**Hand-over after the customer visit: arc-welding robot arm**

The customer builds small welding cells and sells them from a catalogue to job shops that still weld by hand. They want a six-axis robot arm for arc welding, with a wheeled stand, and would take 300 a year.

What they need:
- A 6 kg torch load, with its centre of mass up to 100 mm ahead of the tool face and 50 mm off its axis.
- 1400 mm reach, from the first axis to the wrist centre.
- At least 150° of turn either way on the base, so that one arm serves two tables.
- At least 150°/s on the first three axes and 300°/s on the wrist, repeating within ±0.1 mm.
- A tool face to ISO 9409-1-40-4-M6. Production cells have an anchored pedestal with four M16 threads on a 300 mm square.
- On its stand, the arm rolls through a 1 m door. It must do slow set-up runs with the full load on floors that can't be drilled.
- The arm without its stand weighs 180 kg at most, for the shop crane.
- Two shifts a day indoors, 0 to 40 °C, among grinding dust and spatter.
- It still knows its position after a power cut or a move.
- ISO 10218-1 applies. If the control fails, the first three axes must be stopped mechanically at full load, speed and reach.
- Their cabinet has six 220 V servo amplifiers, none above 1.5 kW, and 24 V for brakes.

Price: arm and stand should cost us no more than €6,500 to make, without the cabinet.

On our side: we are machine builders. Our machining centre takes nothing longer than 700 mm, and no single tool may cost more than €10,000.

**Design reasoning**

**What 6 kg at 1400 mm asks of the shoulder**

The links are 195 mm from axis 1 to axis 2, 615 mm to axis 3, then 580 mm along and 130 mm up to the wrist centre. Reach is 195 + 615 + √(580² + 130²) = 1404 mm. The 130 mm rise lifts motor 4 over motor 3; in line they would collide.

The worst static case is the arm stretched level. With estimated link masses, axis 2 holds 20 × 0.31 + 15 × 0.62 + 8 × 0.97 + 2 × 1.21 + 6 × 1.41 = 34 kg m, or 335 N m.

**Where the motors sit**

| Choice | Alternative | Why it loses |
|---|---|---|
| Motor 3 at the elbow | At the shoulder, with a parallel link | Saves 8.3 kg × 9.81 × 0.615 m = 50 N m, which a 412 N m reducer doesn't need; adds a rod and its bearings |
| Solid reducer 1, harness looped round it | Hollow reducer, motor beside it | Dearer reducer and an extra gear pair |
| Motors 5 and 6 near the wrist | At the elbow, with concentric shafts | Motor 6 costs axis 2 only 0.65 kg × 9.81 × 1.21 m = 8 N m; shafts and bevel gears cost more |
| Cycloidal and strain-wave reducers | Planetary | 5' of backlash moves the tool 1400 × 0.00145 = 2 mm |

**Six drives of 1.5 kW at most**

Axes 1 and 2 share one motor and one reducer type, for price. The motor column is rated torque × ratio × 75%.

| Axis | Motor, ratio | Static load, N m | Reducer rated / peak, N m | Motor gives, N m | Top speed, motor speed |
|---|---|---|---|---|---|
| 1 | 1.5 kW, 121 | none | 412 / 1029 | 436 | 175°/s, 3530 rpm |
| 2 | 1.5 kW, 121 | 335 | 412 / 1029 | 436 | 175°/s, 3530 rpm |
| 3 | 750 W, 121 | about 90 | 167 / 412 | 218 | 185°/s, 3730 rpm |
| 4 | 200 W, 52/32 × 50 | 13 | 25 / 56 | 39 | 330°/s, 4470 rpm |
| 5 | 100 W, 80 | 13 | 15 / 29 | 19 | 360°/s, 4800 rpm |
| 6 | 100 W, 50 | 3 | 11 / 23 | 12 | 600°/s, 5000 rpm |

Axis 1 sees about 49 kg m² (estimate). Reaching 3.05 rad/s in 0.3 s takes 500 N m, within its peak.

On axis 4 a spur pair sets the motor 42 mm aside, so that the wrist's leads pass through the hollow reducer. On axis 5 a toothed belt joins motor and reducer, 124.5 mm apart.

**Stopping axis 1 in the room beside a lug**

An overrun brings ½ × 49 × 3.05² = 228 J from the arm and about 80 J from the rotor. A polyurethane pad, at an assumed 2.5 J/cm³, needs 123 cm³, say Ø63 by 40. The lug's face is only 46 mm high.

I use a crushable aluminium cup, Ø20 by 37.5 with a 2.5 mm wall. Its wall section is 137 mm², so it yields at 137 × 170 = 23 kN. The drive's peak pushes with 1029 / 0.172 = 6 kN and leaves it whole. A runaway drive goes on pushing, no longer held to the reducer's peak: at three times its rated torque, with 3 × 436 / 0.172 = 7.6 kN. Only 23 − 7.6 = 15.4 kN brakes, which takes 308 / 15.4 = 20 mm of crush. A cup 20 mm high would fold by only 12 to 13 mm, about two thirds of its wall. This one folds by 35.5 × 2/3 = 23.7 mm and takes 15.4 × 23.7 = 365 J. Half the lug, the cup and half the dog add up to 10 + 37.5 + 12 = 59.5 mm. At 172 mm radius that puts contact at 160°, and the control stops at 159°, which leaves 9° to spare. The dog turns 7° further while the cup folds, so the test must show that it folds straight.

I allow 40 kN for hardening. Held at its foot alone, the 20 mm lug would see 40 000 × 26 / (47 × 20² / 6) = 332 N/mm². A buttress behind it shares the load; I estimate 240 N/mm² at the lug's fillets, still to be tested. Ductile iron yields at 320, cast aluminium at 165, so the base is iron.

Axes 2 and 3 meet polyurethane buffers on steel cores. In a full-speed overrun on axis 2 the bush bottoms and its core bends. The arm brings about ½ × 30 × 3.05² = 140 J and the rotor 80 J, and the drive and the weight push on, while the bush's 65 cm³ take 162 J at most. What the bending core and its boss take has to be worked out before release; if it is too little, the buffer must grow. Axis 3's buffer needs the same sum.

**Pieces and processes at 300 a year**

Die-casting tools would break the €10,000 limit, so the large bodies are sand cast. Moulds for the small ABS covers should stay within it.

| Pieces | Material | Process and what it asks |
|---|---|---|
| Base, turret | Ductile iron | Cored sand casting, milled; 3 mm stock on fitting faces |
| Lower arm, elbow housing, forearm tube, fork, wrist housing | A356 | Cored sand casting, milled or turned; iron is 2.6 times as heavy and would overload axis 2 |
| Nose ring, nose cap, motor adapter | 6061-T6 | Turned, drilled |
| Output shaft, guide tube, trunnion, tool flange | C45 | Turned, drilled |
| Pinion, gear wheel | 42CrMo4 | Hobbed, teeth hardened |
| Stop dog; stop pads | 42CrMo4; 6063-T6 | Milled; turned |
| Side covers, cable hoods | Flame-retardant ABS | Injection moulded, drafted |
| Cable guides, rear cap | PA12 | Powder printed, no tool |
| Stand | S235 | Plasma-cut plate and sawn tube, welded |
| Connector box, hub caps | S235 | Sawn tube, laser-cut sheet |
| Gaskets | NBR, foam | Die cut |

The lower arm is 105 + 615 + 78 = 798 mm long, too long for the machining centre. It goes on the router, screwed down through its hubs. Both reducer seats, pilots and dowel holes are cut in one set-up.

**Leads across five moving joints**

The harness makes a U in the ring-shaped room round the base's pedestal, about 65 mm wide, and rises through the turret. A 16 mm hybrid cable hangs free over axes 2 and 3. Two 5 mm leads run through axis 4 in an 18 mm bore, which passes a 12 mm connector beside the other lead.

Motor 6 is fed by a flat cable wound as a clock spring. It has three turns at mid-travel, round a 15 mm radius, ten times its thickness.

Lip seals, a V-ring under the turret and gaskets under the covers keep dust out. Two lithium cells (not drawn) on a hatch in the connector box keep the encoders' counts, and each can be changed while the other holds.

**A stand that needs no anchors**

The stand rests on four levelling casters' rubber feet. With the arm stretched out, the centre of mass is about 50 kg m / 271 kg = 0.18 m from axis 1. The nearest line between feet is 0.34 m out. On the stand the controller holds the first three axes to 30°/s. A stop from full speed could tip it, as reducer 2's peak adds 1029 − 335 = 694 N m against 271 × 9.81 × 0.16 = 425 N m from the weight. So the cabinet needs a safety-rated limit that only the anchored pedestal can lift. The cabinet is the customer's: how it measures the speed safely, and how it knows the pedestal, has to be worked out with them.

**Assembly and service**

1. Lay the harness in the base, pass its plugs up through the turret, and lower the turret with reducer 1.
2. Bolt the base down, then add motor 1, drive 2, the lower arm and the finished elbow.
3. Fit the forearm tube and the bare fork. Thread the wrist leads, then fit the wrist and its drives.
4. Close the covers, clamp and plug the harness, fit the connector box and grease. Set the zeros with pins and gauge blades; axis 5's pin goes in under the left side cover.

Motors 1 to 4 come off from outside with their gears. Prop the arm first, as each brake sits in its motor.

**Check against the brief**

| Target | Verdict |
|---|---|
| 6 kg load | Met at rest on every axis; the tightest, axis 5, has 13 of 15 N m. Two-shift duty at full acceleration to be tested |
| 1400 mm reach | Met, 1404 mm |
| ±150° on the base | Met, ±159° |
| 150 and 300°/s | Met, at least 175 and 330°/s |
| ±0.1 mm | To be tested |
| Tool face, 300 mm square | Met, four M6 on a 40 mm circle round a 25 mm recess; four 18 mm holes for M16 on the square |
| 1 m door | Met, stand about 870 mm wide, with the arm turned lengthways |
| Set-up runs without anchors | Stable at rest; moving, not met until the speed limit is safety-rated, and then to be tested |
| Arm 180 kg | Estimated at 145 to 160 kg; to be weighed |
| Dust, spatter, 0 to 40 °C, two shifts | Two shifts not met until the hybrid cables are split and motor 1's cables thinned or rerouted; the rest to be tested |
| Position kept | Met by the cells: at 0.3 mA, one of about 2.4 Ah lasts 8000 h without power; their life is to be tested |
| Mechanical stops | Axes 2 and 3 not shown until their buffers' energy is worked out, then all three to be tested; by the sum, axis 1's cup takes 365 J where 308 J arrive; one pad from each bar lot is crushed on a press |
| ISO 10218-1 | To be assessed together with the customer's cabinet, which holds the stop circuit |
| 220 V amplifiers to 1.5 kW, 24 V brakes | Met, six 220 V motors of 0.1 to 1.5 kW, each with a 24 V brake |
| 700 mm machining centre | Met by all but two pieces: the 798 mm lower arm goes on the router, where a first casting must show that the reducer seats keep their fits; the 870 mm stand foot is plasma cut, then drilled and tapped off the centre |
| €10,000 a tool | Not costed; patterns, core boxes and moulds must be quoted before they are ordered |
| €6,500 | Not costed; served by the shared drives, the solid reducer 1 and sand casting. Release needs a priced parts list with the hours of work |

Weak spots:
- After a full-speed crash the pad or buffer is scrap. The reducers may have passed their momentary ratings and must be inspected.
- Each hybrid cable bends to about 58 mm radius, 3.6 diameters, where ten is usual. It is a wearing part. Two shifts would break its 220 V cores early, so it must be split into thinner cables; their bends and room have to be worked out. Motor 1's 10 mm power cable, at about 53 mm or 5.3 diameters, and its 7 mm encoder cable, at 51 mm or 7.2, fall short in the same U and must be thinned or rerouted too. A wider loop alone won't do: ten diameters ask for 2 × 160 = 320 mm of height, and the base has 253 mm.
- A wire feeder on the elbow's two pads adds load that I haven't counted. Its greatest mass has to be worked out for axis 2, the stops and the stand.
- Spatter will mark the ABS covers. Plain ABS also burns, so they are moulded in a flame-retardant grade, V-0 to UL 94 at their 2 mm wall.

Open points, not yet in the model that follows:
- Holding up release: the stand's speed limit, the cables in the base's U, the buffers of axes 2 and 3, and the priced parts list.
- To settle before a feeder is fitted: its greatest mass.

design.py (build123d, millimetres) builds the pieces and their assembly, and ends with product, the parts list, where each made piece names the folder of its shop programs. Its other words: bodies: what moves as one, the first standing still; joins: how the copies of a body hold; joints: a tree, each at 0 in the pose drawn; couples: gears, screws, belts and cables; cables: drawn only; order: each copy with the way it comes from, and how far; show: about six seconds of the product at work; yearly: how many are made in a year; spec: the ratings, loads, sizes and flows of such a product; drives: what moves each axis; tools: tool points with their payload. Part 1 of 5:

FILE: design.py
"""Six-axis arc welding robot, 1400 mm reach, 6 kg payload, on its caster stand."""

import functools
import math
from bisect import bisect
from collections import namedtuple
from itertools import accumulate

from build123d import *


# ---------------------------------------------------------------- axes and pose
DECK_Z = 470                      # floor to the robot's mounting face
SHOULDER_X, SHOULDER_Z = 195, 455  # axis 1 to axis 2
LOWER_ARM = 615                   # axis 2 to axis 3
ELBOW_RISE = 130                  # axis 3 to axis 4
WRIST_X = 580                     # axis 3 to the wrist centre, along the forearm
FLANGE_X = 100                    # wrist centre to the tool face
POSE = {1: -42, 2: -35, 3: 31.5, 4: 0, 5: 90, 6: 0}  # from zero: lower arm upright, forearm and wrist level
# The controller's limits. Near the ends of axes 2 and 3 its work-space check keeps the wrist off the stand and the turret.
# Crush pads stand 1 degree past the limits of axis 1, and buffers 3 to 4 past those of axes 2 and 3.
TRAVEL = {1: (-159, 159), 2: (-75, 135), 3: (-170, 83), 4: (-180, 180), 5: (-130, 130), 6: (-360, 360)}

# Each link's own frame: X forward, Y to the robot's left. At zero the robot faces away from its connector box.
BASE = Pos(0, 0, DECK_Z)
TURRET = BASE * Rot(0, 0, 180 + POSE[1])
ARM = TURRET * Pos(SHOULDER_X, 0, SHOULDER_Z) * Rot(0, POSE[2], 0)
ELBOW = ARM * Pos(0, 0, LOWER_ARM) * Rot(0, POSE[3], 0)
FOREARM = ELBOW * Pos(0, 0, ELBOW_RISE) * Rot(POSE[4], 0, 0)
WRIST = FOREARM * Pos(WRIST_X, 0, 0) * Rot(0, POSE[5], 0)

# ---------------------------------------------------------------- shop standards
STOCK = 3     # left on cast faces that are machined
DRAFT = 1.5
PRINT = 30    # a core's seat in the sand
PLAY = 0.04   # a pilot in its bore, off the shaft
PRESS = 0.02  # a dowel or a bearing in aluminium
TIGHT = 0.01  # a shaft in a bearing: over for one that turns under the load, under for one that floats
GAP = 0.3     # beside a face that is clamped, so that it alone bears
BOND = 0.1    # round a nylon bush, for its adhesive
LEAD = 0.5    # lead-in chamfer
BREAK = 0.5   # chamfer on a cut edge that a hand meets
GASKET, GASKET_SHUT = 1.5, 1  # closed-cell foam, free and squeezed
RUBBER, RUBBER_SHUT = 2, 1.6  # sheet rubber, likewise
# Each axis has its zero across its seam: a pin drops through both links (1 and 5), or a gauge blade into a notch in each (2, 3, 4 and 6)
ZERO_PIN, NOTCH_W, NOTCH_L = 5, 3.175, 12
PITCH = {3: 0.5, 4: 0.7, 5: 0.8, 6: 1, 8: 1.25, 10: 1.5, 12: 1.75, 14: 2, 16: 2}
TAP_DRILL = {3: 2.5, 4: 3.3, 5: 4.2, 6: 5, 8: 6.8, 10: 8.5, 12: 10.2, 14: 12, 16: 14}
CLEAR = {3: 3.4, 4: 4.5, 5: 5.5, 6: 6.6, 8: 9, 10: 11, 12: 13.5, 16: 18}
HEAD = {3: 5.5, 4: 7, 5: 8.5, 6: 10, 8: 13, 10: 16, 12: 18, 16: 24}
KEY = {3: 2.5, 4: 3, 5: 4, 6: 5, 8: 6, 10: 8, 12: 10, 16: 14}

# Machined features. A face is a plane whose normal points out of the metal.
Cut = namedtuple("Cut", "face w h r depth over lead root", defaults=[0])  # a rounded rectangle or a circle, from over the face to depth under it; root: its floor's fillet
Spigot = namedtuple("Spigot", "face d depth")  # a round seat, cut from the outside
Holes = namedtuple("Holes", "face spots d depth kind")  # kind: drill, flat, point (blind, as the drill leaves it), ream, ream through, tap (blind) or nut (tapped through)


def on_x(x, y=0, z=0):
    return Plane((x, y, z), (0, 1, 0), (1, 0, 0))


def on_y(y, x=0, z=0):
    return Plane((x, y, z), (1, 0, 0), (0, 1, 0))


def on_z(z, x=0, y=0):
    return Plane((x, y, z), (1, 0, 0), (0, 0, 1))


def back(plane, z=0):
    """The plane z further along its normal, looking the other way."""
    return Plane(plane.offset(z).origin, plane.x_dir, -plane.z_dir)


def polar(r, angle):
    return r * math.cos(math.radians(angle)), r * math.sin(math.radians(angle))


def ring(circle, count, start=None):
    """Spots on a bolt circle; they straddle the x axis unless start says otherwise."""
    return [polar(circle / 2, (180 / count if start is None else start) + 360 * k / count) for k in range(count)]


def grid(w, h, x=0, y=0):
    return [(x + a * w / 2, y + b * h / 2) for a, b in ((1, 1), (-1, 1), (-1, -1), (1, -1))]


def bore(face, d, depth, lead=LEAD, over=0):
    return Cut(face, d, d, d / 2, depth, over, lead)


def spot(face, d, over=2 * STOCK):
    return Cut(face, d, d, d / 2, 0, over, 0)


def flat(face, w, h, r=10, over=2 * STOCK):
    return Cut(face, w, h, r, 0, over, 0)


def pocket(face, w, h, r, depth, root=0):
    return Cut(face, w, h, r, depth, 0, 0, root)


def notch(face, r, angle, depth):
    """A zero mark in the rim of a round face: a slot from radius r outward."""
    middle = face.from_local_coords((*polar(r + NOTCH_L / 2, angle), 0))
    return pocket(Plane(middle, middle - face.origin, face.z_dir), NOTCH_L, NOTCH_W, NOTCH_W / 2, depth)


def clear(face, spots, size, depth):
    return Holes(face, spots, CLEAR[size], depth, "drill")


# ---------------------------------------------------------------- bought drives
# Flanges, pilots and outer sizes are those of each catalogue class. The bolt circles of the reducers' outputs are assumed
# Servo motors: the flange face is z = 0, the shaft points to -z, the sockets to +x.
Motor = namedtuple("Motor", "frame corner length flange pilot pilot_h circle screw shaft shaft_l key cap cap_l sockets")
MOTOR_130 = Motor(130, 165, 210, 14, 110, 5, 145, 8, 22, 55, 6, 92, 45, ((100, 26), (190, 20)))
MOTOR_86 = Motor(86, 114, 160, 11, 80, 3, 100, 6, 16, 35, 5, 80, 32, ((90, 17), (144, 12)))
MOTOR_60 = Motor(60, 81, 128, 8, 50, 3, 70, 5, 14, 30, 5, 56, 26, ((45, 17), (115, 12)))
MOTOR_40 = Motor(40, 54, 100, 8, 30, 2.5, 46, 4, 8, 25, 0, 38, 22, ())
LEAD_D, LEAD_Z, LEAD_SOCKET = 5, 52, (9, 6)  # frame 40 has one outlet in its side for power, brake and encoder: a flying lead on motor 5, and on motor 6 a socket of this diameter and height
MOTOR_GROOVES, SHAFT_SEAL = (3, 20, 10, 3), (10, 4)  # frame 130's grooves: count a side, pitch, width, depth. A shaft seal's diameter over its journal's, and its width
NAMEPLATE = (0.4, 0.26, 0.5)  # the recess in an encoder's cap: length and width as parts of its diameter, and depth
SOCKET_H = {26: 22, 20: 41, 17: 12, 12: 9}  # by thread; the large ones bring both plugs to one height
Plug = namedtuple("Plug", "thread nut body rise reach")
POWER_PLUG, ENCODER_PLUG = Plug(26, 33, 27, 54, 48), Plug(20, 27, 22, 54, 48)
SMALL_POWER_PLUG, SMALL_PLUG = Plug(17, 21, 15, 15, 24), Plug(12, 15, 11, 12, 20)  # no power plug fits an encoder's socket

# Two-stage cycloidal reducers: the output face is z = 0, the motor lies toward +z.
Cycloid = namedtuple("Cycloid", "length pilot flange flange_z seat_z circle screw nose bolt bolt_circle grip spigot sleeve motor_z tie motor")
RV40 = Cycloid(76, 160, 190, 30, 54, 175, 8, 128, 12, 76, 20, 50, 36, 100, 6, MOTOR_130)
RV20 = Cycloid(65, 124, 145, 25, 45, 135, 6, 98, 10, 60, 22, 40, 28, 84, 5, MOTOR_86)
CASE_SCREWS, CARRIER_SCREWS, CYCLOID_RATIO = 16, 6, 121
SPIGOT_H, CARRIER_DOWEL, GEAR_END_Z, CORD, CORD_GROOVE = 5, 8, 14, 3, 2.5
DRAIN_PORT, CARRIER_WEB = 8, 4  # grease goes in on the motor's side and out at this thread in the middle of the output
MOTOR_CORD, MOTOR_GROOVE = 1.5, (2, 1.15)  # the O-ring under each motor's flange, squeezed 23%; its groove's width and depth
WASHER = {10: (10.5, 20, 2), 12: (13, 24, 2.5), 16: (17, 30, 3)}

# Strain-wave reducers, in the same frame.
Wave = namedtuple("Wave", "output nose nose_z flange flange_z length circle screw bolt_circle shaft shaft_z hollow recess dowel dowel_r")
WAVE_4 = Wave(68, 72, 10, 90, 26, 38, 81, 4, 54, 30, 60, 21, 0, 4, 27)
WAVE_5 = Wave(38, 45, 3, 62, 16, 27, 55, 3, 26, 8, 41, 0, 0, 3, 13)
WAVE_6 = Wave(38, 45, 3, 62, 16, 27, 55, 3, 16, 16, 30.5, 0, 28, 3, 10.5)  # open at the rear, so that it lifts off its motor
HUB_6_Z, HUB_6_SCREW_Z, CAM_6_W = 12.5, 16, 6  # its wave generator's hub has two set screws, one on the flat of the motor's shaft
WAVE_SCREWS, OUTPUT_SCREWS, WAVE_RECESS = 8, 6, 2
RATIO_4, RATIO_5, RATIO_6 = 50, 80, 50

# Where each reducer's output face lies in the link that carries its case.
DRIVE_1 = on_z(265)
DRIVE_2 = on_y(-130, SHOULDER_X, SHOULDER_Z)
DRIVE_3 = on_y(-88)
OUTPUT_4_X, OUTPUT_5_Y, OUTPUT_6_X = 160, 32, 85
DRIVE_4 = back(on_x(OUTPUT_4_X))
DRIVE_5 = on_y(OUTPUT_5_Y, WRIST_X)
DRIVE_6 = back(on_x(OUTPUT_6_X))


def dowel_spot(rv):
    return [(rv.bolt_circle / 2, 0)]


def wave_dowel(face, w, kind="ream"):
    """The hole for the pin that clocks a piece on a strain-wave reducer's output; half of the pin lies in each."""
    return Holes(face, [(w.dowel_r, 0)], w.dowel, w.dowel + 2.5, kind)


def motor_seal(face, m):
    return bore(face, m.pilot + 2 * MOTOR_GROOVE[0], MOTOR_GROOVE[1], 0)


def case_seat(at, rv, mouth_z):
    """What a housing has for a cycloidal reducer and its motor."""
    m, motor_face = rv.motor, at.offset(rv.motor_z)
    return {
        "flange seat": bore(back(at, mouth_z), rv.flange + 4, rv.seat_z - mouth_z, 0),
        "reducer pilot": bore(back(at, rv.seat_z), rv.pilot, rv.length + 2 - rv.seat_z, 1),
        "case screws": Holes(back(at, rv.seat_z), ring(rv.circle, CASE_SCREWS), rv.screw, 18, "tap"),
        "motor seal": motor_seal(motor_face, m),
        "motor pilot": bore(motor_face.offset(-MOTOR_GROOVE[1]), m.pilot, rv.motor_z - MOTOR_GROOVE[1] - rv.length - 2, 0.3),
        "motor screws": Holes(motor_face, ring(m.circle, 4), m.screw, m.screw + 5, "tap"),
    }


def carrier_seat(at, rv):
    """What a link has for a cycloidal reducer's output."""
    spots = ring(rv.bolt_circle, CARRIER_SCREWS)
    return {
        "pilot": bore(at, rv.spigot, SPIGOT_H + 1),
        "screws": clear(at, spots, rv.bolt, rv.grip),
        "head seats": Holes(back(at, -rv.grip - STOCK), spots, HEAD[rv.bolt] + 7, STOCK, "flat"),
        "dowel": Holes(at, dowel_spot(rv), CARRIER_DOWEL, 10, "ream"),
    }


def named(prefix, features):
    return {f"{prefix} {name}": feature for name, feature in features.items()}


# The buffers of axes 2 and 3: a polyurethane bush on a steel core, whose end sits in a boss. The lower arm's flanks meet them
# The bosses end short of the arm. When axis 2 overruns at speed the bush bottoms and the core bends, and the buffer and its screw are then replaced.
STOP_D, STOP_CORE, STOP_H, STOP_SPIGOT, STOP_BOSS, STOP_Y = 50, 25, 46, 16, 50, -98


def stop_seat(x, z):
    face = back(on_y(STOP_Y, x, z))
    return {
        "face": spot(face, STOP_BOSS + 6, 3 * STOCK),
        "seat": bore(face, STOP_CORE + PLAY, STOP_SPIGOT),
        "screw": Holes(face.offset(-STOP_SPIGOT), [(0, 0)], 12, 21, "tap"),
    }


# ---------------------------------------------------------------- stand
# A stand for transport and trial runs, on the rubber feet of its levelling casters. On it the controller holds axes 1 to 3 to 30 deg/s and 60 deg/s2, the wrist to twice that, and leaves the torques whole.
# With 6 kg, in any pose, axis 2 then needs 412 N m at most, and the weight holds the stand down with 3.5 times what the motion tips it with. A stop on the brakes brings 26 J; tipping over takes 57 or more.
# For production the base's four M16 go into a pedestal that is anchored to the floor.
CASTER_H, CASTER_R, CASTER_PLATE, CASTER_HOLES = 110, 505, (94, 66, 4), (72, 46)
WHEEL_D, WHEEL_W, TRAIL, WHEEL_LIFT = 63, 30, 36, 2
SOLE_D, SOLE_H, SOLE_X, THUMB_D, THUMB_Z = 56, 10, -18, 52, -46  # the foot, and the wheel that screws it down
CASTER_SWIVEL = (135, 255, 20, 235)
PLATE_T, GUSSET_T = 19.05, 12.7
FOOT_TIP, FOOT_TIP_W, FOOT_WAIST, FOOT_CORNER, VENT_D = 565, 104, 245, 3, 120
COLUMN_D, COLUMN_WALL = 254, 6.35
COLUMN_Z = CASTER_H + PLATE_T
COLUMN_H = DECK_Z - PLATE_T - COLUMN_Z
GUSSET_TOP, GUSSET_TOE, GUSSET_LAND = 176, 520, 6
DECK_W, DECK_CORNER = 356, 12
BOLT_SQUARE = 300
CORNERS = (45, 135, 225, 315)
FOOT_HOLES = Holes(back(on_z(0)), [tuple(Vector(x, y).rotate(Axis.Z, a))[:2] for a in CORNERS for x, y in grid(*CASTER_HOLES, CASTER_R)], 8, PLATE_T, "nut")
DECK_HOLES = Holes(on_z(PLATE_T), grid(BOLT_SQUARE, BOLT_SQUARE), 16, PLATE_T, "nut")

# ---------------------------------------------------------------- base and connector box
BASE_W, BASE_T, BASE_CORNER, BASE_H, BASE_R, BASE_WALL = 340, 20, 24, 253, 138, 9
PEDESTAL_R, PEDESTAL_BORE_R, BASE_FLOOR = 64, 53, 20
DRAINS, DRAIN_D, DRAIN_POCKET = ring(200, 4), 8, (24, 7)  # empty the cable room
DRAIN_GROOVE = (16, 4)  # width and depth of the groove in the underside, from each drain to the edge
RIB_W, RIB_X, RIB_Z = 44, 151, 238
TAB_ANGLE, TAB_R = 142, 146  # the zero tab on the turret's rim
ZERO_ANGLE, ZERO_RIB_W = TAB_ANGLE - 180, 22  # the rib that it stands over at zero
V_RING_SEAT, V_RING_BODY = (268, 5), (6.5, 6)  # diameter and depth of the seat on the base's rim; height and width of the ring that shuts the slit under the turret
NECK_W, NECK_Z, NECK_WAY = 156, 188, 116
NECK_DRAFT, NECK_CHAMFER = 1.1, STOCK + 1  # the chamfer is cast on the upright edges of its face; milling leaves 1 mm of it
BOX_W, BOX_WALL, BOX_CORNER, BOX_L, BOX_Z, PANEL_T = 152.4, 3, 8, 72, 102, 4.76
NECK_X, NECK_FACE_Z = BASE_W / 2, BOX_Z + BOX_W / 2 + 1.3  # the milled face that the box seals on, and its top
BOX_X = NECK_X + RUBBER_SHUT
BOX_SCREWS = grid(136, 136)
# Axis 1's crash stop: a lug cast on the base, in ductile iron EN-GJS-500-7, with a pad on each side
# A pad is an aluminium cup. It stands the motor's peak torque unharmed; in an overrun at speed its wall folds, and it is then replaced.
STOP_X, STOP_Z, STOP_LUG, STOP_BUTTRESS = 172, 214, (193, 20, 234), (146, 90)  # the lug's end, thickness and top; the buttress's face and width
STOP_ROOT, BROW_Z = (11, 6.35), NECK_FACE_Z + 1  # the lug's fillets to buttress and brow; the underside of the brow, which carries the lug out over the box
STOP_PAD, STOP_PAD_WALL, STOP_PAD_FLOOR, STOP_PAD_SCREW = (20, 37.5), 2.5, 2, 6  # diameter and height; the wall sets the force at which it folds
STOP_FACE, STOP_ROOM = (70, 46), 40  # what is milled away on each side of the lug; the flat round each pad, which its fold bulges over
RELIEF, RELIEF_Y, RELIEF_Z, NECK_SCREW_Y = (54, BOX_W - 2 * BOX_WALL, 3.04), -10, BOX_Z - 29, 65  # in the connector box
EARTH_Z, EARTH_ROOM, LUG, STAR_WASHER = BOX_Z + 50, (143, 18), (9, 16, 0.8), (5.3, 10, 0.6)  # the room is what the gasket leaves bare for the two lugs
NECK_SCREWS = [(side * NECK_SCREW_Y, 0) for side in (-1, 1)]
# A tube leads reducer 1's old grease to a plugged bulkhead union in the edge of the base. It is pushed home in a collet with an O-ring at each end
TUBE_D, TUBE_BORE, TUBE_GRIP, DRAIN_Z, DRAIN_WAY, FITTING_L = 8, 5, 16, 11, 12, 20
UNION_THREAD, UNION_COLLET, UNION_HEX = (16, 10), (13.5, 28), (19, 10)  # size and length of each
WEAR_TAPE, WEAR_TAPE_Z, WEAR_TAPE_ARC = 0.5, (28, 218), 300  # lines the wall round the harness
TRUNK_D = 16
# The harness: diameter and place of each cable in the grommets of base and turret
BASE_CABLES = ((10, 0, -19), (7, 0, -30.5), (TRUNK_D, 0, -2), (TRUNK_D, 0, 24))
TURRET_CABLES = ((10, -4, -6), (7, -4, 6), (TRUNK_D, 0, 24), (TRUNK_D, 0, -24))
PANEL_X = BOX_L + RUBBER_SHUT  # from the box's rear end
CONNECTOR_Y, CONNECTOR_Z = 34, 8  # from the panel's middle
CONNECTOR_WAY, CONNECTOR_SCREWS, CONNECTOR_FLANGE = (35, 65), (32, 83), (43, 93, 4)  # size 10B heavy-duty connector
RATING_PLATE = (62, 112, 0.91)
BOARD, BOARD_SCREWS, BOARD_CORNER, BOARD_POST, BOARD_PLUG_Y = (54, 110, 1.6), grid(46, 100), 2, 10, 48
HATCH, HATCH_WAY, HATCH_SCREWS = (68, 134, 3.04), (56, 112), grid(44, 124)  # carries the board, so that the cells are changed from outside
HATCH_GASKET = (*HATCH[:2], 4), (*HATCH_WAY, 4)  # outside and inside
CELL_X, CELL_PEG = 11, (6, 23.25)  # two AA holders
GROOVE_L = BASE_W / 2 - DRAINS[0][1]
UNION_FACE = on_y(BASE_W / 2, 0, DRAIN_Z)
BASE_CUTS = {
    "drains": Holes(back(on_z(0)), DRAINS, DRAIN_D, BASE_FLOOR, "drill"),
    "underside": flat(back(on_z(0)), BASE_W + 20, BASE_W + 20),
    "datum edge": flat(back(on_x(-BASE_W / 2, 0, BASE_T / 2)), BASE_W + 20, 2 * BASE_T),
    "anchor holes": clear(back(on_z(0)), grid(BOLT_SQUARE, BOLT_SQUARE), 16, BASE_T + 2),
    "anchor seats": Holes(on_z(BASE_T + 2), grid(BOLT_SQUARE, BOLT_SQUARE), 32, 2, "flat"),
    "jacking holes": Holes(back(on_z(0)), grid(260, BOLT_SQUARE), 10, BASE_T + 2, "nut"),
    "pedestal": spot(DRIVE_1, 2 * PEDESTAL_R + 16),
    **named("carrier", carrier_seat(DRIVE_1, RV40)),
    **{f"drain groove {k + 1}": pocket(back(on_z(0, x, y + math.copysign(GROOVE_L / 2 + DRAIN_D, y))), DRAIN_GROOVE[0], GROOVE_L, DRAIN_GROOVE[0] / 2, DRAIN_GROOVE[1]) for k, (x, y) in enumerate(DRAINS)},
    "V-ring seat": Spigot(on_z(BASE_H), *V_RING_SEAT),
    "neck face": flat(on_x(NECK_X, 0, NECK_FACE_Z / 2 - 2), NECK_W + 54, NECK_FACE_Z + 4, 2, STOCK + 1),
    "box screws": Holes(on_x(NECK_X, 0, BOX_Z), BOX_SCREWS, 5, 13, "tap"),
    "relief screws": Holes(on_x(NECK_X, 0, RELIEF_Z), NECK_SCREWS, 5, 11, "tap"),
    "earth screws": Holes(on_x(NECK_X, 0, EARTH_Z), NECK_SCREWS, 5, 11, "tap"),
    **{f"stop face {k + 1}": pocket(on_z(STOP_LUG[2], STOP_X - STOP_ROOM / 2 - STOP_ROOT[0] + STOP_FACE[0] / 2, side * (STOP_LUG[1] + STOP_FACE[1]) / 2), *STOP_FACE, STOP_ROOT[0], STOP_LUG[2] - NECK_Z, STOP_ROOT[1])
       for k, side in enumerate((-1, 1))},
    "pad screws": Holes(on_y(STOP_LUG[1] / 2, STOP_X, STOP_Z), [(0, 0)], STOP_PAD_SCREW, STOP_LUG[1], "nut"),
    "zero pin": Holes(on_z(RIB_Z), [polar(TAB_R, ZERO_ANGLE)], ZERO_PIN, 10, "ream"),
    "drain room": Holes(DRIVE_1.offset(-SPIGOT_H - 1), [(0, 0)], 20, RV40.grip - SPIGOT_H + 1, "drill"),
    "drain way": Holes(UNION_FACE, [(0, 0)], DRAIN_WAY, BASE_W / 2 - PEDESTAL_BORE_R, "drill"),
    "union room": Holes(UNION_FACE, [(0, 0)], TAP_DRILL[UNION_THREAD[0]], UNION_COLLET[1] + 2, "point"),
    "union thread": Holes(UNION_FACE, [(0, 0)], UNION_THREAD[0], UNION_THREAD[1] + 4, "tap"),
}

# ---------------------------------------------------------------- turret
RIM_R, RIM_Z, RIM_TOP, DRUM_R, DRUM_TOP, COLLAR_R, WELL_R = 152, 256, 270, 117, 352, 98, 89
HOOD_R, HOOD_BORE_R, HOOD_LEFT, HOOD_RIGHT = 106, 92, 40, -86
LEG_X, LEG_Z, LEG_RIGHT, NOSE_X, NOSE_W, TURRET_WALL = 178, 400, -66, 190, 104, 12
# The dog meets the pads on the base at 160 degrees either way, face to face. It is pinned and screwed on, so that the turret lies flat on the mill
DOG_T, DOG_W, DOG_L, DOG_ANGLE, DOG_FOOT = 31.75, 24, 57.15, 20, (92, 20)
DOG_ROOT = 3  # the fillet between each flank and the foot
DOG_SCREWS, DOG_GRIP, DOG_DOWEL = [(0, -36), (0, 36)], 9.5, 16
STOPS_2, STOP_LOBE_Y = ((80, 344), (251, 316)), (-84, -44)  # met at 78 degrees back and 138 forward
MARK_W, MARK_Z = 32, 572
SCOOP = ((136, 552), (62, 447), (-14, 392), (-112, 374))  # a line, then an arc
OUTLET_X, OUTLET_W, OUTLET_Z, WAY_X, WAY = -158, 100, 322, -134, (36, 76)  # the motors' plugs pass the way
APRON_R, APRON_X, APRON_W, APRON_H, APRON_WALL, APRON_SCREWS = 126.5, -82, 116, 32, 3, [(-102, -51), (-102, 51)]  # turns in the base's mouth
CLAMP_REACH, CLAMP_RISE, CLAMP_T, SPLITTER_L, SPLITTER_POT = 15, 16, 2, 30, 12
RIM_CLAMPS, BOND_ANGLE = (64, -82), -100  # degrees round the rim; the right clamp stands further back, for the loop over axis 2
BADGE_ANGLE, BADGE_Z, BADGE_ARC, BADGE_H, BADGE_T = 67, 378, 32, 22, 0.76  # the oval plate on the collar; its arc runs from screw to screw
TAB, TAB_SCREWS = (9.525, 32, 12.7), 20
MOTOR_1, MOTOR_2 = DRIVE_1.offset(RV40.motor_z), DRIVE_2.offset(RV40.motor_z)
TAB_SPOTS = [tuple(Vector(TAB_R, y).rotate(Axis.Z, TAB_ANGLE))[:2] for y in (-TAB_SCREWS / 2, TAB_SCREWS / 2)]
CLAMP_SPOTS = [polar(TAB_R, a) for a in RIM_CLAMPS]
GREASE_130 = [(0, 73), (0, -73)]


def on_collar(angle):
    return Plane((*polar(COLLAR_R, angle), BADGE_Z), (0, 0, 1), (*polar(1, angle), 0))


TURRET_CUTS = {
    "underside": spot(back(on_z(RIM_Z)), 2 * RIM_R + 6, 4 * STOCK),
    **named("axis 1", case_seat(DRIVE_1, RV40, RV40.seat_z - 2 * STOCK)),
    "dog seat": flat(back(on_z(RIM_Z, NOSE_X - 25)), 60, NOSE_W + 20),
    "dog screws": Holes(back(on_z(RIM_Z, STOP_X)), DOG_SCREWS, 10, 18, "tap"),
    "dog dowel": Holes(back(on_z(RIM_Z, STOP_X)), [(0, 0)], DOG_DOWEL, DOG_DOWEL + 0.5, "ream"),
    "apron screws": Holes(back(on_z(RIM_Z)), APRON_SCREWS, 5, 10, "tap"),
    "zero pin": Holes(back(on_z(RIM_Z)), [polar(TAB_R, -TAB_ANGLE)], ZERO_PIN, RIM_TOP - RIM_Z, "ream through"),
    "bond screw": Holes(back(on_z(RIM_Z)), [polar(TAB_R, -BOND_ANGLE)], 5, RIM_TOP - RIM_Z, "nut"),
    **{f"badge screw {k + 1}": Holes(on_collar(BADGE_ANGLE + s * BADGE_ARC / 2), [(0, 0)], 3, COLLAR_R - WELL_R + 0.5, "nut") for k, s in enumerate((-1, 1))},
    "motor 1 seat": spot(MOTOR_1, 2 * WELL_R - 8),
    "grease 1": Holes(MOTOR_1, GREASE_130, 6, 22, "nut"),
    "axis 2 face": spot(back(on_y(HOOD_RIGHT, SHOULDER_X, SHOULDER_Z)), 2 * HOOD_R + 8),
    **named("axis 2", case_seat(DRIVE_2, RV40, HOOD_RIGHT - DRIVE_2.origin.Y)),
    "axis 2 zero": notch(back(on_y(HOOD_RIGHT, SHOULDER_X, SHOULDER_Z)), HOOD_R - 4.5, 90, 5),
    **named("rear stop", stop_seat(*STOPS_2[0])),
    **named("front stop", stop_seat(*STOPS_2[1])),
    "motor 2 seat": spot(MOTOR_2, 2 * HOOD_BORE_R - 10),
    "grease 2": Holes(MOTOR_2, GREASE_130[1:] + [(-73, 0)], 6, 22, "nut"),
    "mark pad": flat(on_z(MARK_Z, SHOULDER_X, -25), MARK_W + 20, 130, over=3 * STOCK),
    "outlet face": flat(on_z(OUTLET_Z, WAY_X - 3), WAY[0] + 13, OUTLET_W + 20, over=DRUM_TOP - OUTLET_Z),
    "outlet": pocket(on_z(OUTLET_Z, WAY_X), *WAY, 12, 14),
    "tab screws": clear(back(on_z(RIM_Z)), [(x, -y) for x, y in TAB_SPOTS], 4, RIM_TOP - RIM_Z),
    "clamp screws": Holes(back(on_z(RIM_Z)), [(x, -y) for x, y in CLAMP_SPOTS], 5, RIM_TOP - RIM_Z, "nut"),
    "rim seats": Holes(on_z(RIM_TOP + 6), [polar(TAB_R - 5, a) for a in (*RIM_CLAMPS, BOND_ANGLE, TAB_ANGLE)], 40, 6, "flat"),
}

# ---------------------------------------------------------------- lower arm
ARM_OUT, ARM_IN, ARM_EDGE, ARM_WALL = -170, -100, 16, 9
ARM_PARTING = (ARM_OUT + ARM_IN) / 2
HUB_OUT = ARM_OUT - 2
BACK_R, FRONT_R, FRONT_CENTRE, HUB_BLEND = 3000, 780, (785, 318), 50
ARM_PADS, ARM_PAD_D = ((-166, 100), (82, 153)), 160  # centres of the arcs that thicken each flank inward, where it meets a buffer of axis 2
Hub = namedtuple("Hub", "z r face_y pocket_r cap_d drive rv")
SHOULDER_HUB = Hub(0, 105, HOOD_RIGHT - 2, 72, 172, on_y(DRIVE_2.origin.Y), RV40)
ELBOW_HUB = Hub(LOWER_ARM, 78, -74, 46, 120, on_y(DRIVE_3.origin.Y, 0, LOWER_ARM), RV20)
CAP_T, CAP_SCREWS = 3.04, 6
HOODS = ((-46, 190, -90), (-37, 455, 90))  # x, z and the way that each mouth looks
WINDOW, HOOD_PLATE, HOOD_SCREWS, HOOD_H, HOOD_WALL = (60, 30), (92, 60, 3), grid(76, 47), 34, 2.5
HOOD_ROOT, HOOD_MOUTH = HOOD_WALL / 2, 2  # the scoop's fillet to its plate, and the round behind it
BOND_SPOT = back(on_y(ARM_OUT + 1.5, 0, 124))  # bare metal for the lead that earths the arm


def cap_spots(hub):
    return ring(hub.cap_d - 12, CAP_SCREWS)


def hood_face(x, z, angle):
    return Plane((x, ARM_OUT, z), Vector(1, 0, 0).rotate(Axis.Y, -angle), (0, -1, 0))


def hub_cuts(hub, zero_angle):
    jacks = [polar(hub.rv.bolt_circle / 2 + 8, a) for a in (60, 120, 240, 300)]
    inner, outer = on_y(hub.face_y, 0, hub.z), back(on_y(HUB_OUT, 0, hub.z))
    return {
        "inner face": spot(inner, 2 * hub.r + 8),
        "cup": bore(inner, hub.rv.pilot + 4, hub.face_y - hub.drive.origin.Y, 0),
        **carrier_seat(hub.drive, hub.rv),
        "dowel": Holes(hub.drive, dowel_spot(hub.rv), CARRIER_DOWEL, 10.5, "ream"),
        "jacking holes": Holes(hub.drive.offset(STOCK), jacks, 8, hub.rv.grip + 2 + STOCK, "nut"),  # they also hold the casting on the mill
        "clamp heads": Holes(hub.drive.offset(STOCK), jacks, 14, 6 + STOCK, "point"),
        "zero": notch(inner, hub.r - 3.5, zero_angle, 5),
        "outer face": Cut(outer, 2 * hub.r, 2 * hub.r, hub.r, 0, 2 * STOCK, 0),
        "cap screws": Holes(outer, cap_spots(hub), 4, 8, "tap"),
    }


ARM_CUTS = {
    **named("shoulder", hub_cuts(SHOULDER_HUB, -90)),
    "shoulder flange room": bore(on_y(SHOULDER_HUB.face_y), RV40.flange + 4, 23, 0),
    **named("elbow", hub_cuts(ELBOW_HUB, 180)),
    "bond spot": spot(BOND_SPOT, 44),
    "bond screw": Holes(BOND_SPOT, [(0, 0)], 5, ARM_WALL + 1, "nut"),
    **{f"hood {k + 1} screws": Holes(hood_face(*hood), HOOD_SCREWS, 4, ARM_WALL + 4, "nut") for k, hood in enumerate(HOODS)},
}

# ---------------------------------------------------------------- elbow and axis 4
RING_R, RING_LEFT, RING_RIGHT = 82, 20, ELBOW_HUB.face_y + 2
ELBOW_REAR, ELBOW_FRONT, ELBOW_WALL = 55, 198, 10
# x, underside, top, right side, left side, fullness
ELBOW_ROWS = [(48, 64, 196, -62, 76, 3.8), (90, 61, 196, -65, 76, 3.8), (150, 60, 195, -66, 73, 3.4), (182, 60, 194, -66, 69, 3.0), (194, 63, 194, -65, 66, 2.5), (205, 67, 193, -63, 63, 2.1)]
PAD_X, PAD, PAD_Z, PAD_SCREWS = (78, 152), (30, 64), 204, 40
CLAMP_AT = (100, 76, 76)
STOP_3, STOP_3_Y = (103, 51), -30  # met at 174 degrees up and 87 down; where its boss begins
STOP_RIB_W, STOP_RIB_Y, STOP_RIB_ROOT = 46, RING_RIGHT + 2, 5  # the rib that joins this boss to the ring, and the fillet between rib and boss
ELBOW_RIB, ELBOW_RIB_Y = ((60, 190), (-34, 68), (60, 68)), (-44, -32)
MODULE, PINION_TEETH, WHEEL_TEETH, BACKLASH = 1, 32, 52, 0.06
GEAR_PORTS = [(-14, -27), (-14, 27)]  # nipple and drain of the gear room, which is sealed and half full of NLGI 00 gear grease
MOTOR_4_Y = MODULE * (PINION_TEETH + WHEEL_TEETH) / 2
MOTOR_3 = DRIVE_3.offset(RV20.motor_z)
MOTOR_4 = Plane((ELBOW_REAR, MOTOR_4_Y, ELBOW_RISE), (0, 0, 1), (-1, 0, 0))
PINION_X, PINION_HUB, PINION_FACE = (62, 85), 26, 14
WHEEL_X, WHEEL_HUB, WHEEL_FACE, WHEEL_WAY = (72, 111), 42, 11, 24
CARTRIDGE_X, CARTRIDGE_D, NOSE_RING_D, NOSE_RING_X = OUTPUT_4_X - WAVE_4.flange_z, 98, 124, 216
CARTRIDGE_SCREWS = ring(110, 8)
CARTRIDGE_CORD, CARTRIDGE_GROOVE, CARTRIDGE_SEAL_X = 2, (2.5, 1.5), 190  # the O-ring on the nose ring's pilot, squeezed 25%
BEARING_4, SEAL_4, SEAL_REAR = (70, 90, 10), (68, 90, 7), (20, 26, 4)  # bore, outside, width
SHAFT_END_X, SHAFT_D, SHAFT_CUP, SHAFT_WAY, SHAFT_GRIP = 220, 74, 5, 30, 12  # its cup is its pilot on the reducer's output
GUIDE_D, GUIDE_WAY, GUIDE_X, GUIDE_FLANGE = 20, 18, ELBOW_REAR + 1, (36, 5)  # the bore passes a coupling beside the other one's lead: 12 + 5
GUIDE_END = OUTPUT_4_X + GAP + GUIDE_FLANGE[1]
LINER_WALL, LINER_PLAY, LINER_SLIT, LINER_COLLAR, LINER_BARB = 1, 0.2, 3, (21, 3), (0.4, 3)  # sprung over the leads and snapped in once they are through
TUBE_SCREWS, TUBE_DOWEL = ring(50, 6, 0), (21, 15)  # the dowel's radius and angle
ELBOW_CUTS = {
    "axis 3 face": spot(back(on_y(RING_RIGHT)), 2 * RING_R + 8),
    **named("axis 3", case_seat(DRIVE_3, RV20, RING_RIGHT - DRIVE_3.origin.Y)),
    "axis 3 zero": notch(back(on_y(RING_RIGHT)), RING_R - 4, 180, 5),
    **named("stop", stop_seat(*STOP_3)),
    "motor 3 pocket": pocket(on_y(RING_LEFT), 92, 92, 10, RING_LEFT - MOTOR_3.origin.Y),
    "grease 3": Holes(on_y(RING_LEFT), [(-54, 0), (0, 54)], 6, 8, "tap"),
    "grease ways": Holes(on_y(RING_LEFT), [(-54, 0), (0, 54)], TAP_DRILL[6], 42, "drill"),
    "clamp screw": Holes(on_y(CLAMP_AT[1], CLAMP_AT[0], CLAMP_AT[2]), [(0, 0)], 5, 9, "tap"),
    "front face": flat(on_x(ELBOW_FRONT, 0, ELBOW_RISE), 160, 160, over=3 * STOCK),
    "cartridge bore": bore(on_x(ELBOW_FRONT, 0, ELBOW_RISE), CARTRIDGE_D, 22, 1),
    "cartridge screws": Holes(on_x(ELBOW_FRONT, 0, ELBOW_RISE), CARTRIDGE_SCREWS, 5, 12, "tap"),
    "rear face": flat(back(on_x(ELBOW_REAR, 31, ELBOW_RISE)), 110, 72),
    "motor 4 seal": motor_seal(MOTOR_4, MOTOR_60),
    "motor 4 pilot": bore(MOTOR_4.offset(-MOTOR_GROOVE[1]), MOTOR_60.pilot, 3, 0.3),
    "gear ports": Holes(back(on_x(ELBOW_REAR, 0, ELBOW_RISE)), GEAR_PORTS, 6, ELBOW_WALL + 3, "nut"),
    "pinion way": bore(MOTOR_4, 37, 15, 0),
    "motor 4 screws": Holes(MOTOR_4, ring(MOTOR_60.circle, 4), 5, 9.2, "tap"),
    "seal seat": bore(back(on_x(ELBOW_REAR, 0, ELBOW_RISE)), SEAL_REAR[1], SEAL_REAR[2] + 2),
    "guide way": bore(back(on_x(ELBOW_REAR, 0, ELBOW_RISE)), GUIDE_D + 3, 15, 0),
    **{f"pad {k + 1}": flat(on_z(PAD_Z, x), PAD[0] + 14, PAD[1] + 14) for k, x in enumerate(PAD_X)},
    "feeder screws": Holes(on_z(PAD_Z), [(x, y * PAD_SCREWS / 2) for x in PAD_X for y in (-1, 1)], 6, 9, "tap"),
}
CARTRIDGE_HOLES = {
    "screws": clear(on_x(NOSE_RING_X), CARTRIDGE_SCREWS, 5, NOSE_RING_X - ELBOW_FRONT),
    "heads": Holes(on_x(NOSE_RING_X), CARTRIDGE_SCREWS, 9.5, 8, "flat"),
    "reducer screws": Holes(back(on_x(CARTRIDGE_X)), ring(WAVE_4.circle, WAVE_SCREWS), WAVE_4.screw, 10, "tap"),
}
NOSE_RING_ZERO = notch(on_x(NOSE_RING_X), NOSE_RING_D / 2 - 3, 90, 5)
SHAFT_HOLES = {
    "screws": clear(DRIVE_4, ring(WAVE_4.bolt_circle, OUTPUT_SCREWS), 4, SHAFT_GRIP),
    "heads": Holes(on_x(SHAFT_END_X), ring(WAVE_4.bolt_circle, OUTPUT_SCREWS), 8, SHAFT_END_X - OUTPUT_4_X - SHAFT_GRIP, "flat"),
    "tube screws": Holes(on_x(SHAFT_END_X), TUBE_SCREWS, 5, 12, "tap"),
    "tube dowel": Holes(on_x(SHAFT_END_X), [polar(*TUBE_DOWEL)], 4, 6.5, "ream"),
}
# The cup alone centres the shaft. The reducer's dowel only clocks it, in a slot that is 1 mm longer along the radius
SHAFT_DOWEL, SLOT_W = wave_dowel(DRIVE_4, WAVE_4), WAVE_4.dowel + PLAY
SHAFT_SLOT = pocket(DRIVE_4.shift_origin(DRIVE_4.from_local_coords(SHAFT_DOWEL.spots[0])), SHAFT_DOWEL.d + 1, SLOT_W, SLOT_W / 2, SHAFT_DOWEL.depth)

# ---------------------------------------------------------------- forearm
TUBE_X, TUBE_ROOT_R, TUBE_R, TUBE_WAY_R, TUBE_CONE_X, TUBE_WEB_X = NOSE_RING_X + 1, 60, 41, 34, 318, 240
TUBE_MOUTH, TUBE_SEAT_R = (19.5, 5), 33  # where the cables leave the web, and the seat of the screw heads
FORK_X, JOINT_R, JOINT_T, JOINT_PILOT, JOINT_SPIGOT = 395, 50, 10, 76, 4
# The fork's screws are driven from its slot, before the wrist goes in
JOINT_SCREWS, JOINT_GRIP, JOINT_DOWEL = [polar(45, side + a) for side in (-90, 90) for a in (-20, 0, 20)], 81, [(45, 0)]
TUBE_HOLES = {
    "root screws": clear(back(on_x(SHAFT_END_X)), TUBE_SCREWS, 5, TUBE_WEB_X - SHAFT_END_X),
    "root dowel": Holes(back(on_x(SHAFT_END_X)), [polar(TUBE_DOWEL[0], -TUBE_DOWEL[1])], 4, 6.5, "ream"),
    "zero": notch(back(on_x(TUBE_X)), TUBE_ROOT_R - 2, -90, 5),
    "fork screws": Holes(on_x(FORK_X), JOINT_SCREWS, 5, JOINT_T, "nut"),
    "dowel": Holes(on_x(FORK_X), JOINT_DOWEL, 4, JOINT_T, "ream through"),
}
BELT_PITCH, PULLEY_TEETH, BELT_TEETH, BELT_W, BELT_T = 3, 32, 115, 6, 1.6  # HTD 345-3M
BELT_SPAN = (BELT_TEETH - PULLEY_TEETH) * BELT_PITCH / 2
PULLEY_D = PULLEY_TEETH * BELT_PITCH / math.pi - 0.76
MOTOR_5_X = WRIST_X - BELT_SPAN
FORK_MID = WRIST_X - BELT_SPAN / 2
CHEEK_R, CHEEK_Y, CHEEK_EDGE, SLOT_Y, POCKET_R = 48, 68, 6, 40, 32
FLOOR_Y = OUTPUT_5_Y + WAVE_5.flange_z
SLOT_END = ((517, 8), (474, 62))  # it falls back so that the wrist's nose clears it
NECK_ROWS = [(388, -50, 50, -50, 50, 2), (404, -50, 50, -50, 50, 2), (428, -51, 51, -56, 56, 2.5), (460, -52, 52, -60, 60, 3.2), (500, -51, 51, -59, 59, 3.6), (540, -46, 46, -54, 54, 3.6)]
COVER_R, COVER_T, COVER_H, COVER_WALL = 40, 2.5, 10, 2
COVER_ROOT, COVER_MOUTH, COVER_SCREW_R = COVER_WALL / 2, 1.5, 36.5  # the dome's fillet to the flange, and the round behind it, which leaves the gasket its land
COVER_SCREWS = [*grid(76, 2 * COVER_SCREW_R), (BELT_SPAN / 2 + COVER_SCREW_R, 0), (-BELT_SPAN / 2 - COVER_SCREW_R, 0)]
COVER_GASKET = [(BELT_SPAN + 2 * r, 2 * r, r) for r in (COVER_R + 1, POCKET_R - 1)]  # outside and inside
MOTOR_5 = back(on_y(FLOOR_Y, MOTOR_5_X))
TENSIONER_T, TENSIONER_SCREWS, TENSIONER_SLOT = 3.04, grid(24, 53, 20), 6  # 3 mm to slip the belt on, and 3 to tighten it
PULLEY_Y, PULLEY_W = 63.5, 9
BEARING_5, SEAL_5, SEAL_6 = (25, 37, 7), (WAVE_5.nose, 55, 4), (32, 42, 4)
ZERO_5 = [(0, -36.5)]  # under the left cover
TRUNNION_D, TRUNNION_FLANGE, TRUNNION_T, TRUNNION_WAY, TRUNNION_SCREWS = 38, 58, 4, 20, ring(48, 4)
TRUNNION_MOUTH = (34, 11)  # its bore flares to this diameter over this length
BUSH_D, BUSH_WAY, BUSH_L, BUSH_FLANGE, BUSH_BARB_Z = 18.6, 16, 21, 7.5, 5  # glued in the wrist; the drum's stem snaps into it
CABLE_WINDOW = (76, 62)
# The couplings of motors 5 and 6 lie in a clip under the right cover
COUPLING_X, COUPLING_Y, COUPLING_Z, COUPLING_D, COUPLING_L, CLIP_X = 456, -63.5, 20, 12, 66, 509
# Motor 6's cable over axis 5 is a clock spring: a flat cable for continuous flexing, plugged at both ends, between a drum on the wrist and a cup on the fork
BAND_W, BAND_T, BAND_PLAY, BAND_GRIP, COIL_TURNS = 14, 1.5, 1, 1.4, 3
DRUM_HUB, DRUM_FLANGE, DRUM_WAY, DRUM_SLIT, DRUM_PLAY, DRUM_BARB = 30, (58, 2), 13, 3, 0.3, 0.4
DRUM_FINGERS = (1.5, 16)  # width and end of the cuts that let the stem's barb spring in and out
DRUM_KNOB = (14, 2.8)  # stands 0.7 from the cover, so the drum pulls out only when the cover is off
CUP_BORE, CUP_WALL, CUP_TAB, CUP_SCREW_X, CUP_EXIT = 56.6, 1.5, (12, 3), -39, (12, 22)  # the band's way out narrows to a grip between those two distances
COIL_R = ((DRUM_HUB + BAND_T) / 2, (CUP_BORE - BAND_T) / 2)

FORK_CUTS = {
    "joint face": spot(back(on_x(FORK_X)), 2 * JOINT_R + 12, 3 * STOCK),
    "joint pilot": bore(back(on_x(FORK_X)), JOINT_PILOT, JOINT_SPIGOT + 1),
    "joint screws": clear(back(on_x(FORK_X)), JOINT_SCREWS, 5, JOINT_GRIP),
    "joint heads": Holes(on_x(FORK_X + JOINT_GRIP + 20), JOINT_SCREWS, 10, 20, "flat"),
    "joint dowel": Holes(back(on_x(FORK_X)), JOINT_DOWEL, 4 - PRESS, 7, "ream"),
    "reducer pilot": bore(on_y(FLOOR_Y, WRIST_X), WAVE_5.nose, FLOOR_Y - SLOT_Y),
    "reducer screws": Holes(on_y(FLOOR_Y, WRIST_X), ring(WAVE_5.circle, WAVE_SCREWS), 3, FLOOR_Y - SLOT_Y, "nut"),
    "motor window": pocket(on_y(FLOOR_Y, MOTOR_5_X), 50, 43, 6.5, 20),
    "tensioner screws": Holes(on_y(FLOOR_Y, MOTOR_5_X), TENSIONER_SCREWS, 4, 8.2, "tap"),
    "trunnion pilot": bore(back(on_y(-FLOOR_Y, WRIST_X)), TRUNNION_D, FLOOR_Y - SLOT_Y),
    "trunnion screws": Holes(back(on_y(-FLOOR_Y, WRIST_X)), TRUNNION_SCREWS, 4, FLOOR_Y - SLOT_Y, "nut"),
    "cable window": pocket(back(on_y(-FLOOR_Y, MOTOR_5_X + (CABLE_WINDOW[0] - CABLE_WINDOW[1]) / 2)), *CABLE_WINDOW, CABLE_WINDOW[1] / 2, 20),
    "clip screw": Holes(back(on_y(-FLOOR_Y, CLIP_X)), [(0, 0)], 4, 8, "tap"),
    "cup screw": Holes(back(on_y(-FLOOR_Y, WRIST_X + CUP_SCREW_X)), [(0, 0)], 4, FLOOR_Y - SLOT_Y, "nut"),
    "zero pin": Holes(on_y(CHEEK_Y, WRIST_X), ZERO_5, ZERO_PIN, CHEEK_Y - SLOT_Y, "ream through"),
}
for side, face in (("left", on_y(CHEEK_Y, FORK_MID)), ("right", back(on_y(-CHEEK_Y, FORK_MID)))):
    FORK_CUTS[f"{side} face"] = flat(face, BELT_SPAN + 2 * CHEEK_R + 8, 2 * CHEEK_R + 8, CHEEK_R + 4)
    FORK_CUTS[f"{side} pocket"] = pocket(face, BELT_SPAN + 2 * POCKET_R, 2 * POCKET_R, POCKET_R, CHEEK_Y - FLOOR_Y)
    FORK_CUTS[f"{side} cover screws"] = Holes(face, COVER_SCREWS, 3, 8, "tap")
TRUNNION_HOLES = clear(on_z(TRUNNION_T), TRUNNION_SCREWS, 4, TRUNNION_T)

# ---------------------------------------------------------------- wrist
WRIST_BOX, WRIST_CORNER, WRIST_REAR, WRIST_HUB_R, WRIST_NOSE_R = 58, 8, -38, 45, 38
WRIST_ROOM, ROOM_CORNER, ROOM_CORE, ROOM_MEET_X, HUB_ROOM = 44, 7, 39, 6, 41  # motor 6's room is cored small and milled from both ends: 2 mm clear at its flats, 1.2 at its corners
WRIST_HALF, WRIST_LEFT, WRIST_RIGHT = SLOT_Y - 2, OUTPUT_5_Y + 2, 4 - SLOT_Y
DRIVER_WAY, LEAD_WAY = 34.5, (8.5, 14)  # the groove, from the nose, along which motor 6's socket slides in: depth beside the motor, and width
ADAPTER_T = 6
WRIST_FRONT = OUTPUT_6_X - WAVE_6.flange_z
MOTOR_6 = back(on_x(OUTPUT_6_X - WAVE_6.length - ADAPTER_T))
NOSE_CAP_X, NOSE_CAP_R, REAR_CAP_H, REAR_CAP_SCREWS = 94, 34, 13, grid(47, 47)
CAP_GASKET = (WRIST_BOX, WRIST_BOX, WRIST_CORNER - 1), (WRIST_ROOM, WRIST_ROOM, 8)
# The tool face is ISO 9409-1-40-4-M6; its recess is clear for 6.5 mm over the screws' heads
TOOL_D, TOOL_CIRCLE, TOOL_RECESS, TOOL_RECESS_H, TOOL_T = 50, 40, 25, 10.5, 9
WRIST_CUTS = {
    "front face": spot(on_x(WRIST_FRONT - GAP), 2 * WRIST_NOSE_R + 10),
    "reducer pilot": bore(on_x(WRIST_FRONT - GAP), WAVE_6.flange, WRIST_FRONT - GAP - MOTOR_6.origin.X),
    "front room": pocket(back(MOTOR_6), WRIST_ROOM, WRIST_ROOM, ROOM_CORNER, MOTOR_6.origin.X - ROOM_MEET_X),
    "socket groove": pocket(on_x(MOTOR_6.origin.X, -MOTOR_40.frame / 2), 2 * LEAD_WAY[0], LEAD_WAY[1], LEAD_WAY[1] / 2, MOTOR_6.origin.X - ROOM_MEET_X),
    "rear room": pocket(back(on_x(WRIST_REAR)), WRIST_ROOM, WRIST_ROOM, ROOM_CORNER, ROOM_MEET_X - WRIST_REAR),
    "reducer screws": Holes(back(MOTOR_6), ring(WAVE_6.circle, WAVE_SCREWS), 3, 7, "tap"),
    "rear face": flat(back(on_x(WRIST_REAR)), 2 * WRIST_HALF + 14, WRIST_BOX + 14),
    "cap screws": Holes(back(on_x(WRIST_REAR)), REAR_CAP_SCREWS, 3, 7, "tap"),
    "seal seat": bore(on_y(WRIST_HALF), SEAL_5[1], WRIST_HALF - WRIST_LEFT),
    "zero pin": Holes(on_y(WRIST_HALF), ZERO_5, ZERO_PIN, 8, "ream"),
    "output dowel": wave_dowel(on_y(OUTPUT_5_Y), WAVE_5),
    "output pilot": bore(on_y(WRIST_LEFT), WAVE_5.output, WRIST_LEFT - OUTPUT_5_Y),
    "output screws": clear(on_y(OUTPUT_5_Y), ring(WAVE_5.bolt_circle, OUTPUT_SCREWS), 4, 5),
    "right recess": bore(back(on_y(-WRIST_HALF)), TRUNNION_D + 4, WRIST_HALF + WRIST_RIGHT, 0),
    "bearing seat": bore(back(on_y(WRIST_RIGHT)), BEARING_5[1] - PRESS, BEARING_5[2]),
    "driver way": bore(back(on_y(WRIST_RIGHT)), DRIVER_WAY, 16, 0),
    "output heads": Holes(back(on_y(HUB_ROOM / 2)), ring(WAVE_5.bolt_circle, OUTPUT_SCREWS), 7.5, OUTPUT_5_Y - 5 - HUB_ROOM / 2, "flat"),
}
ADAPTER_HOLES = {
    "reducer screws": clear(on_z(ADAPTER_T), ring(WAVE_6.circle, WAVE_SCREWS), 3, ADAPTER_T),
    "motor screws": clear(on_z(ADAPTER_T), ring(MOTOR_40.circle, 4), 4, ADAPTER_T),
    "motor heads": Holes(on_z(ADAPTER_T), ring(MOTOR_40.circle, 4), 8, 3, "flat"),
}
NOSE_CAP_GRIP = 12
NOSE_CAP_HOLES = {
    "screws": clear(back(on_x(WRIST_FRONT)), ring(WAVE_6.circle, WAVE_SCREWS), 3, NOSE_CAP_GRIP),
    "heads": Holes(on_x(NOSE_CAP_X), ring(WAVE_6.circle, WAVE_SCREWS), 6, NOSE_CAP_X - WRIST_FRONT - NOSE_CAP_GRIP, "flat"),
}
NOSE_CAP_ZERO, FLANGE_ZERO = notch(on_x(NOSE_CAP_X), TOOL_D / 2 - 2, 0, 1), notch(on_x(FLANGE_X), TOOL_D / 2 - 1.5, 0, 7)
FLANGE_HOLES = {
    "screws": clear(on_x(FLANGE_X - TOOL_RECESS_H), ring(WAVE_6.bolt_circle, OUTPUT_SCREWS), 4, FLANGE_X - TOOL_RECESS_H - OUTPUT_6_X + WAVE_RECESS),
    "reducer dowel": wave_dowel(on_x(FLANGE_X - TOOL_RECESS_H), WAVE_6, "ream through")._replace(d=WAVE_6.dowel - PRESS, depth=FLANGE_X - TOOL_RECESS_H - OUTPUT_6_X + WAVE_RECESS),
    "tool screws": Holes(on_x(FLANGE_X), ring(TOOL_CIRCLE, 4), 6, TOOL_T, "nut"),
    "tool dowel": Holes(on_x(FLANGE_X), [(0, TOOL_CIRCLE / 2)], 6, TOOL_T, "ream through"),
}


# ================================================================ modelling tools
def outline(points, plane=Plane.XY):
    """A sketch through corners (u, v) or (u, v, radius)."""
    with BuildSketch(plane) as sketch:
        Polygon(*[p[:2] for p in points], align=None)
        for p in points:
            if len(p) > 2:
                fillet(sketch.vertices().sort_by_distance((p[0], p[1], 0))[0], p[2])
    return sketch.sketch


def rounded(plane, w, h, r):
    """A sketch of a rounded rectangle, a slot or a circle."""
    with BuildSketch(plane) as sketch:
        if w == h == 2 * r:
            Circle(r)
        elif min(w, h) == 2 * r:
            SlotOverall(max(w, h), 2 * r, rotation=0 if w > h else 90)
        else:
            RectangleRounded(w, h, r)
    return sketch.sketch


def hexagon(plane, flats):
    with BuildSketch(plane) as sketch:
        RegularPolygon(flats / 2, 6, major_radius=False)
    return sketch.sketch


def turned(profile, at=Plane.XY, mode=Mode.ADD):
    """Revolves corners (radius, height) about the plane's normal."""
    return revolve(outline(profile, Plane(at.origin, at.x_dir, -at.y_dir)), Axis(at.origin, at.z_dir), mode=mode)


def sleeve(inside, outside, z0, z1, at=Plane.XY, mode=Mode.ADD):
    """A tube, or a plain cylinder, by its diameters."""
    return turned([(inside / 2, z0), (outside / 2, z0), (outside / 2, z1), (inside / 2, z1)], at, mode)


def block(plane, w, h, r, height, mode=Mode.ADD, taper=0):
    return extrude(rounded(plane, w, h, r), height, taper=taper, mode=mode)


def slab(sketch, y0, y1, edge=0, parting=0):
    """A side view drawn from the parting to y0 and y1, with draft, and with rounded edges."""
    face = sketch.faces()[0]
    halves = []
    for y in (y0, y1):
        way = Vector(0, math.copysign(1, y - parting), 0)
        halves.append(Solid.extrude_taper(face if face.normal_at().dot(way) > 0 else -face, way * abs(y - parting), DRAFT))
    solid = halves[0].fuse(halves[1]).solid()
    ends = solid.faces().filter_by(Axis.Y).sort_by(Axis.Y)
    return solid.fillet(edge, [*ends[0].edges(), *ends[-1].edges()]) if edge else solid


def lean(length):
    """What the draft takes off over a length."""
    return length * math.tan(math.radians(DRAFT))


def ream_drill(d):
    return round(d - (0.2 if d <= 13 else 0.5), 1)


def drill_depth(holes):
    """How far the drill's full diameter goes under a blind thread or reamed hole."""
    return holes.depth + (3 * PITCH[holes.d] if holes.kind == "tap" else 1.5)


def hole_shape(holes):
    r, depth = holes.d / 2, holes.depth
    profile = [(0, 0), (r, 0), (r, -depth)]
    if holes.kind in ("tap", "ream"):
        core, deep = TAP_DRILL[holes.d] / 2 if holes.kind == "tap" else ream_drill(holes.d) / 2, drill_depth(holes)
        return profile + [(core, -depth), (core, -deep), (0, -deep - 0.6 * core)]
    return profile + [(0, -depth - (0.6 * r if holes.kind == "point" else 0))]


def machine(*features):
    """Takes faces, bores, pockets and hole patterns out of the piece that is being built."""
    for f in features:
        if isinstance(f, Holes):
            with BuildPart(mode=Mode.PRIVATE) as tool:
                turned(hole_shape(f))
            with Locations(*[f.face * Pos(*s) for s in f.spots]):
                add(tool.part, mode=Mode.SUBTRACT)
        elif isinstance(f, Spigot):
            r = f.d / 2
            turned([(r - LEAD, 0), (r, -LEAD), (r, -f.depth), (r + 2 * STOCK, -f.depth), (r + 2 * STOCK, 0)], f.face, Mode.SUBTRACT)
        elif f.root:
            with BuildPart(mode=Mode.PRIVATE) as tool:
                block(f.face.offset(-f.depth), f.w, f.h, f.r, f.depth)
                fillet(tool.faces().sort_by(Axis(f.face.origin, f.face.z_dir))[0].edges(), f.root)
            add(tool.part, mode=Mode.SUBTRACT)
        elif f.lead:
            turned([(0, 0), (f.r + f.lead, 0), (f.r, -f.lead), (f.r, -f.depth), (0, -f.depth)], f.face, Mode.SUBTRACT)
        else:
            block(f.face.offset(-f.depth), f.w, f.h, f.r, f.depth + f.over, Mode.SUBTRACT)


def section(x, z0, z1, y0, y1, n):
    """An outline across X. n: 2 an ellipse, 4 nearly square. Both halves lean in from the parting y = 0."""
    z, half, edges = (z0 + z1) / 2, (z1 - z0) / 2, []
    for y in (y0, y1):
        turns = [k * math.pi / 400 for k in range(401)]
        rise = [abs(math.sin(t)) ** (2 / n) if 0 < k < 400 else 0 for k, t in enumerate(turns)]
        fine = [Vector(x, y * r, z + (half - lean(abs(y)) * r) * math.copysign(abs(math.cos(t)) ** (2 / n), math.cos(t))) for t, r in zip(turns, rise)]
        run = [0, *accumulate((b - a).length for a, b in zip(fine, fine[1:]))]
        spots = [(bisect(run, s := run[-1] * k / 12) - 1, s) for k in range(1, 12)]
        points = [fine[0], *(fine[i] + (fine[i + 1] - fine[i]) * ((s - run[i]) / (run[i + 1] - run[i])) for i, s in spots), fine[-1]]
        ways = [Vector(0, way * y, -lean(abs(y))).normalized() * (run[-1] / 12) for way in (1, -1)]
        edges.append(Edge.make_spline(points, ways, parameters=list(range(13)), scale=False))
    return Wire(edges)


def body(rows, wall=0, count=14):
    """A smooth solid along X, lofted at even steps on curves through the rows; with wall, the room inside it."""
    rates = [[(v - u) / (b[0] - a[0]) for u, v in zip(a, b)] for a, b in zip(rows, rows[1:])]
    slopes = [rates[0], *([2 * p * q / (p + q) if p * q > 0 else 0 for p, q in zip(a, b)] for a, b in zip(rates, rates[1:])), rates[-1]]
    wires = []
    for i in range(count):
        x = rows[0][0] + (rows[-1][0] - rows[0][0]) * i / (count - 1)
        k = min(bisect([r[0] for r in rows], x), len(rows) - 1) - 1
        h = rows[k + 1][0] - rows[k][0]
        t = (x - rows[k][0]) / h
        _, z0, z1, y0, y1, n = [(1 + 2 * t) * (1 - t) ** 2 * a + t * (1 - t) ** 2 * h * p + t * t * (3 - 2 * t) * b + t * t * (t - 1) * h * q for a, b, p, q in zip(rows[k], rows[k + 1], slopes[k], slopes[k + 1])]
        wires.append(section(x, z0 + wall, z1 - wall, y0 + wall, y1 - wall, n))
    return Solid.make_loft(wires)
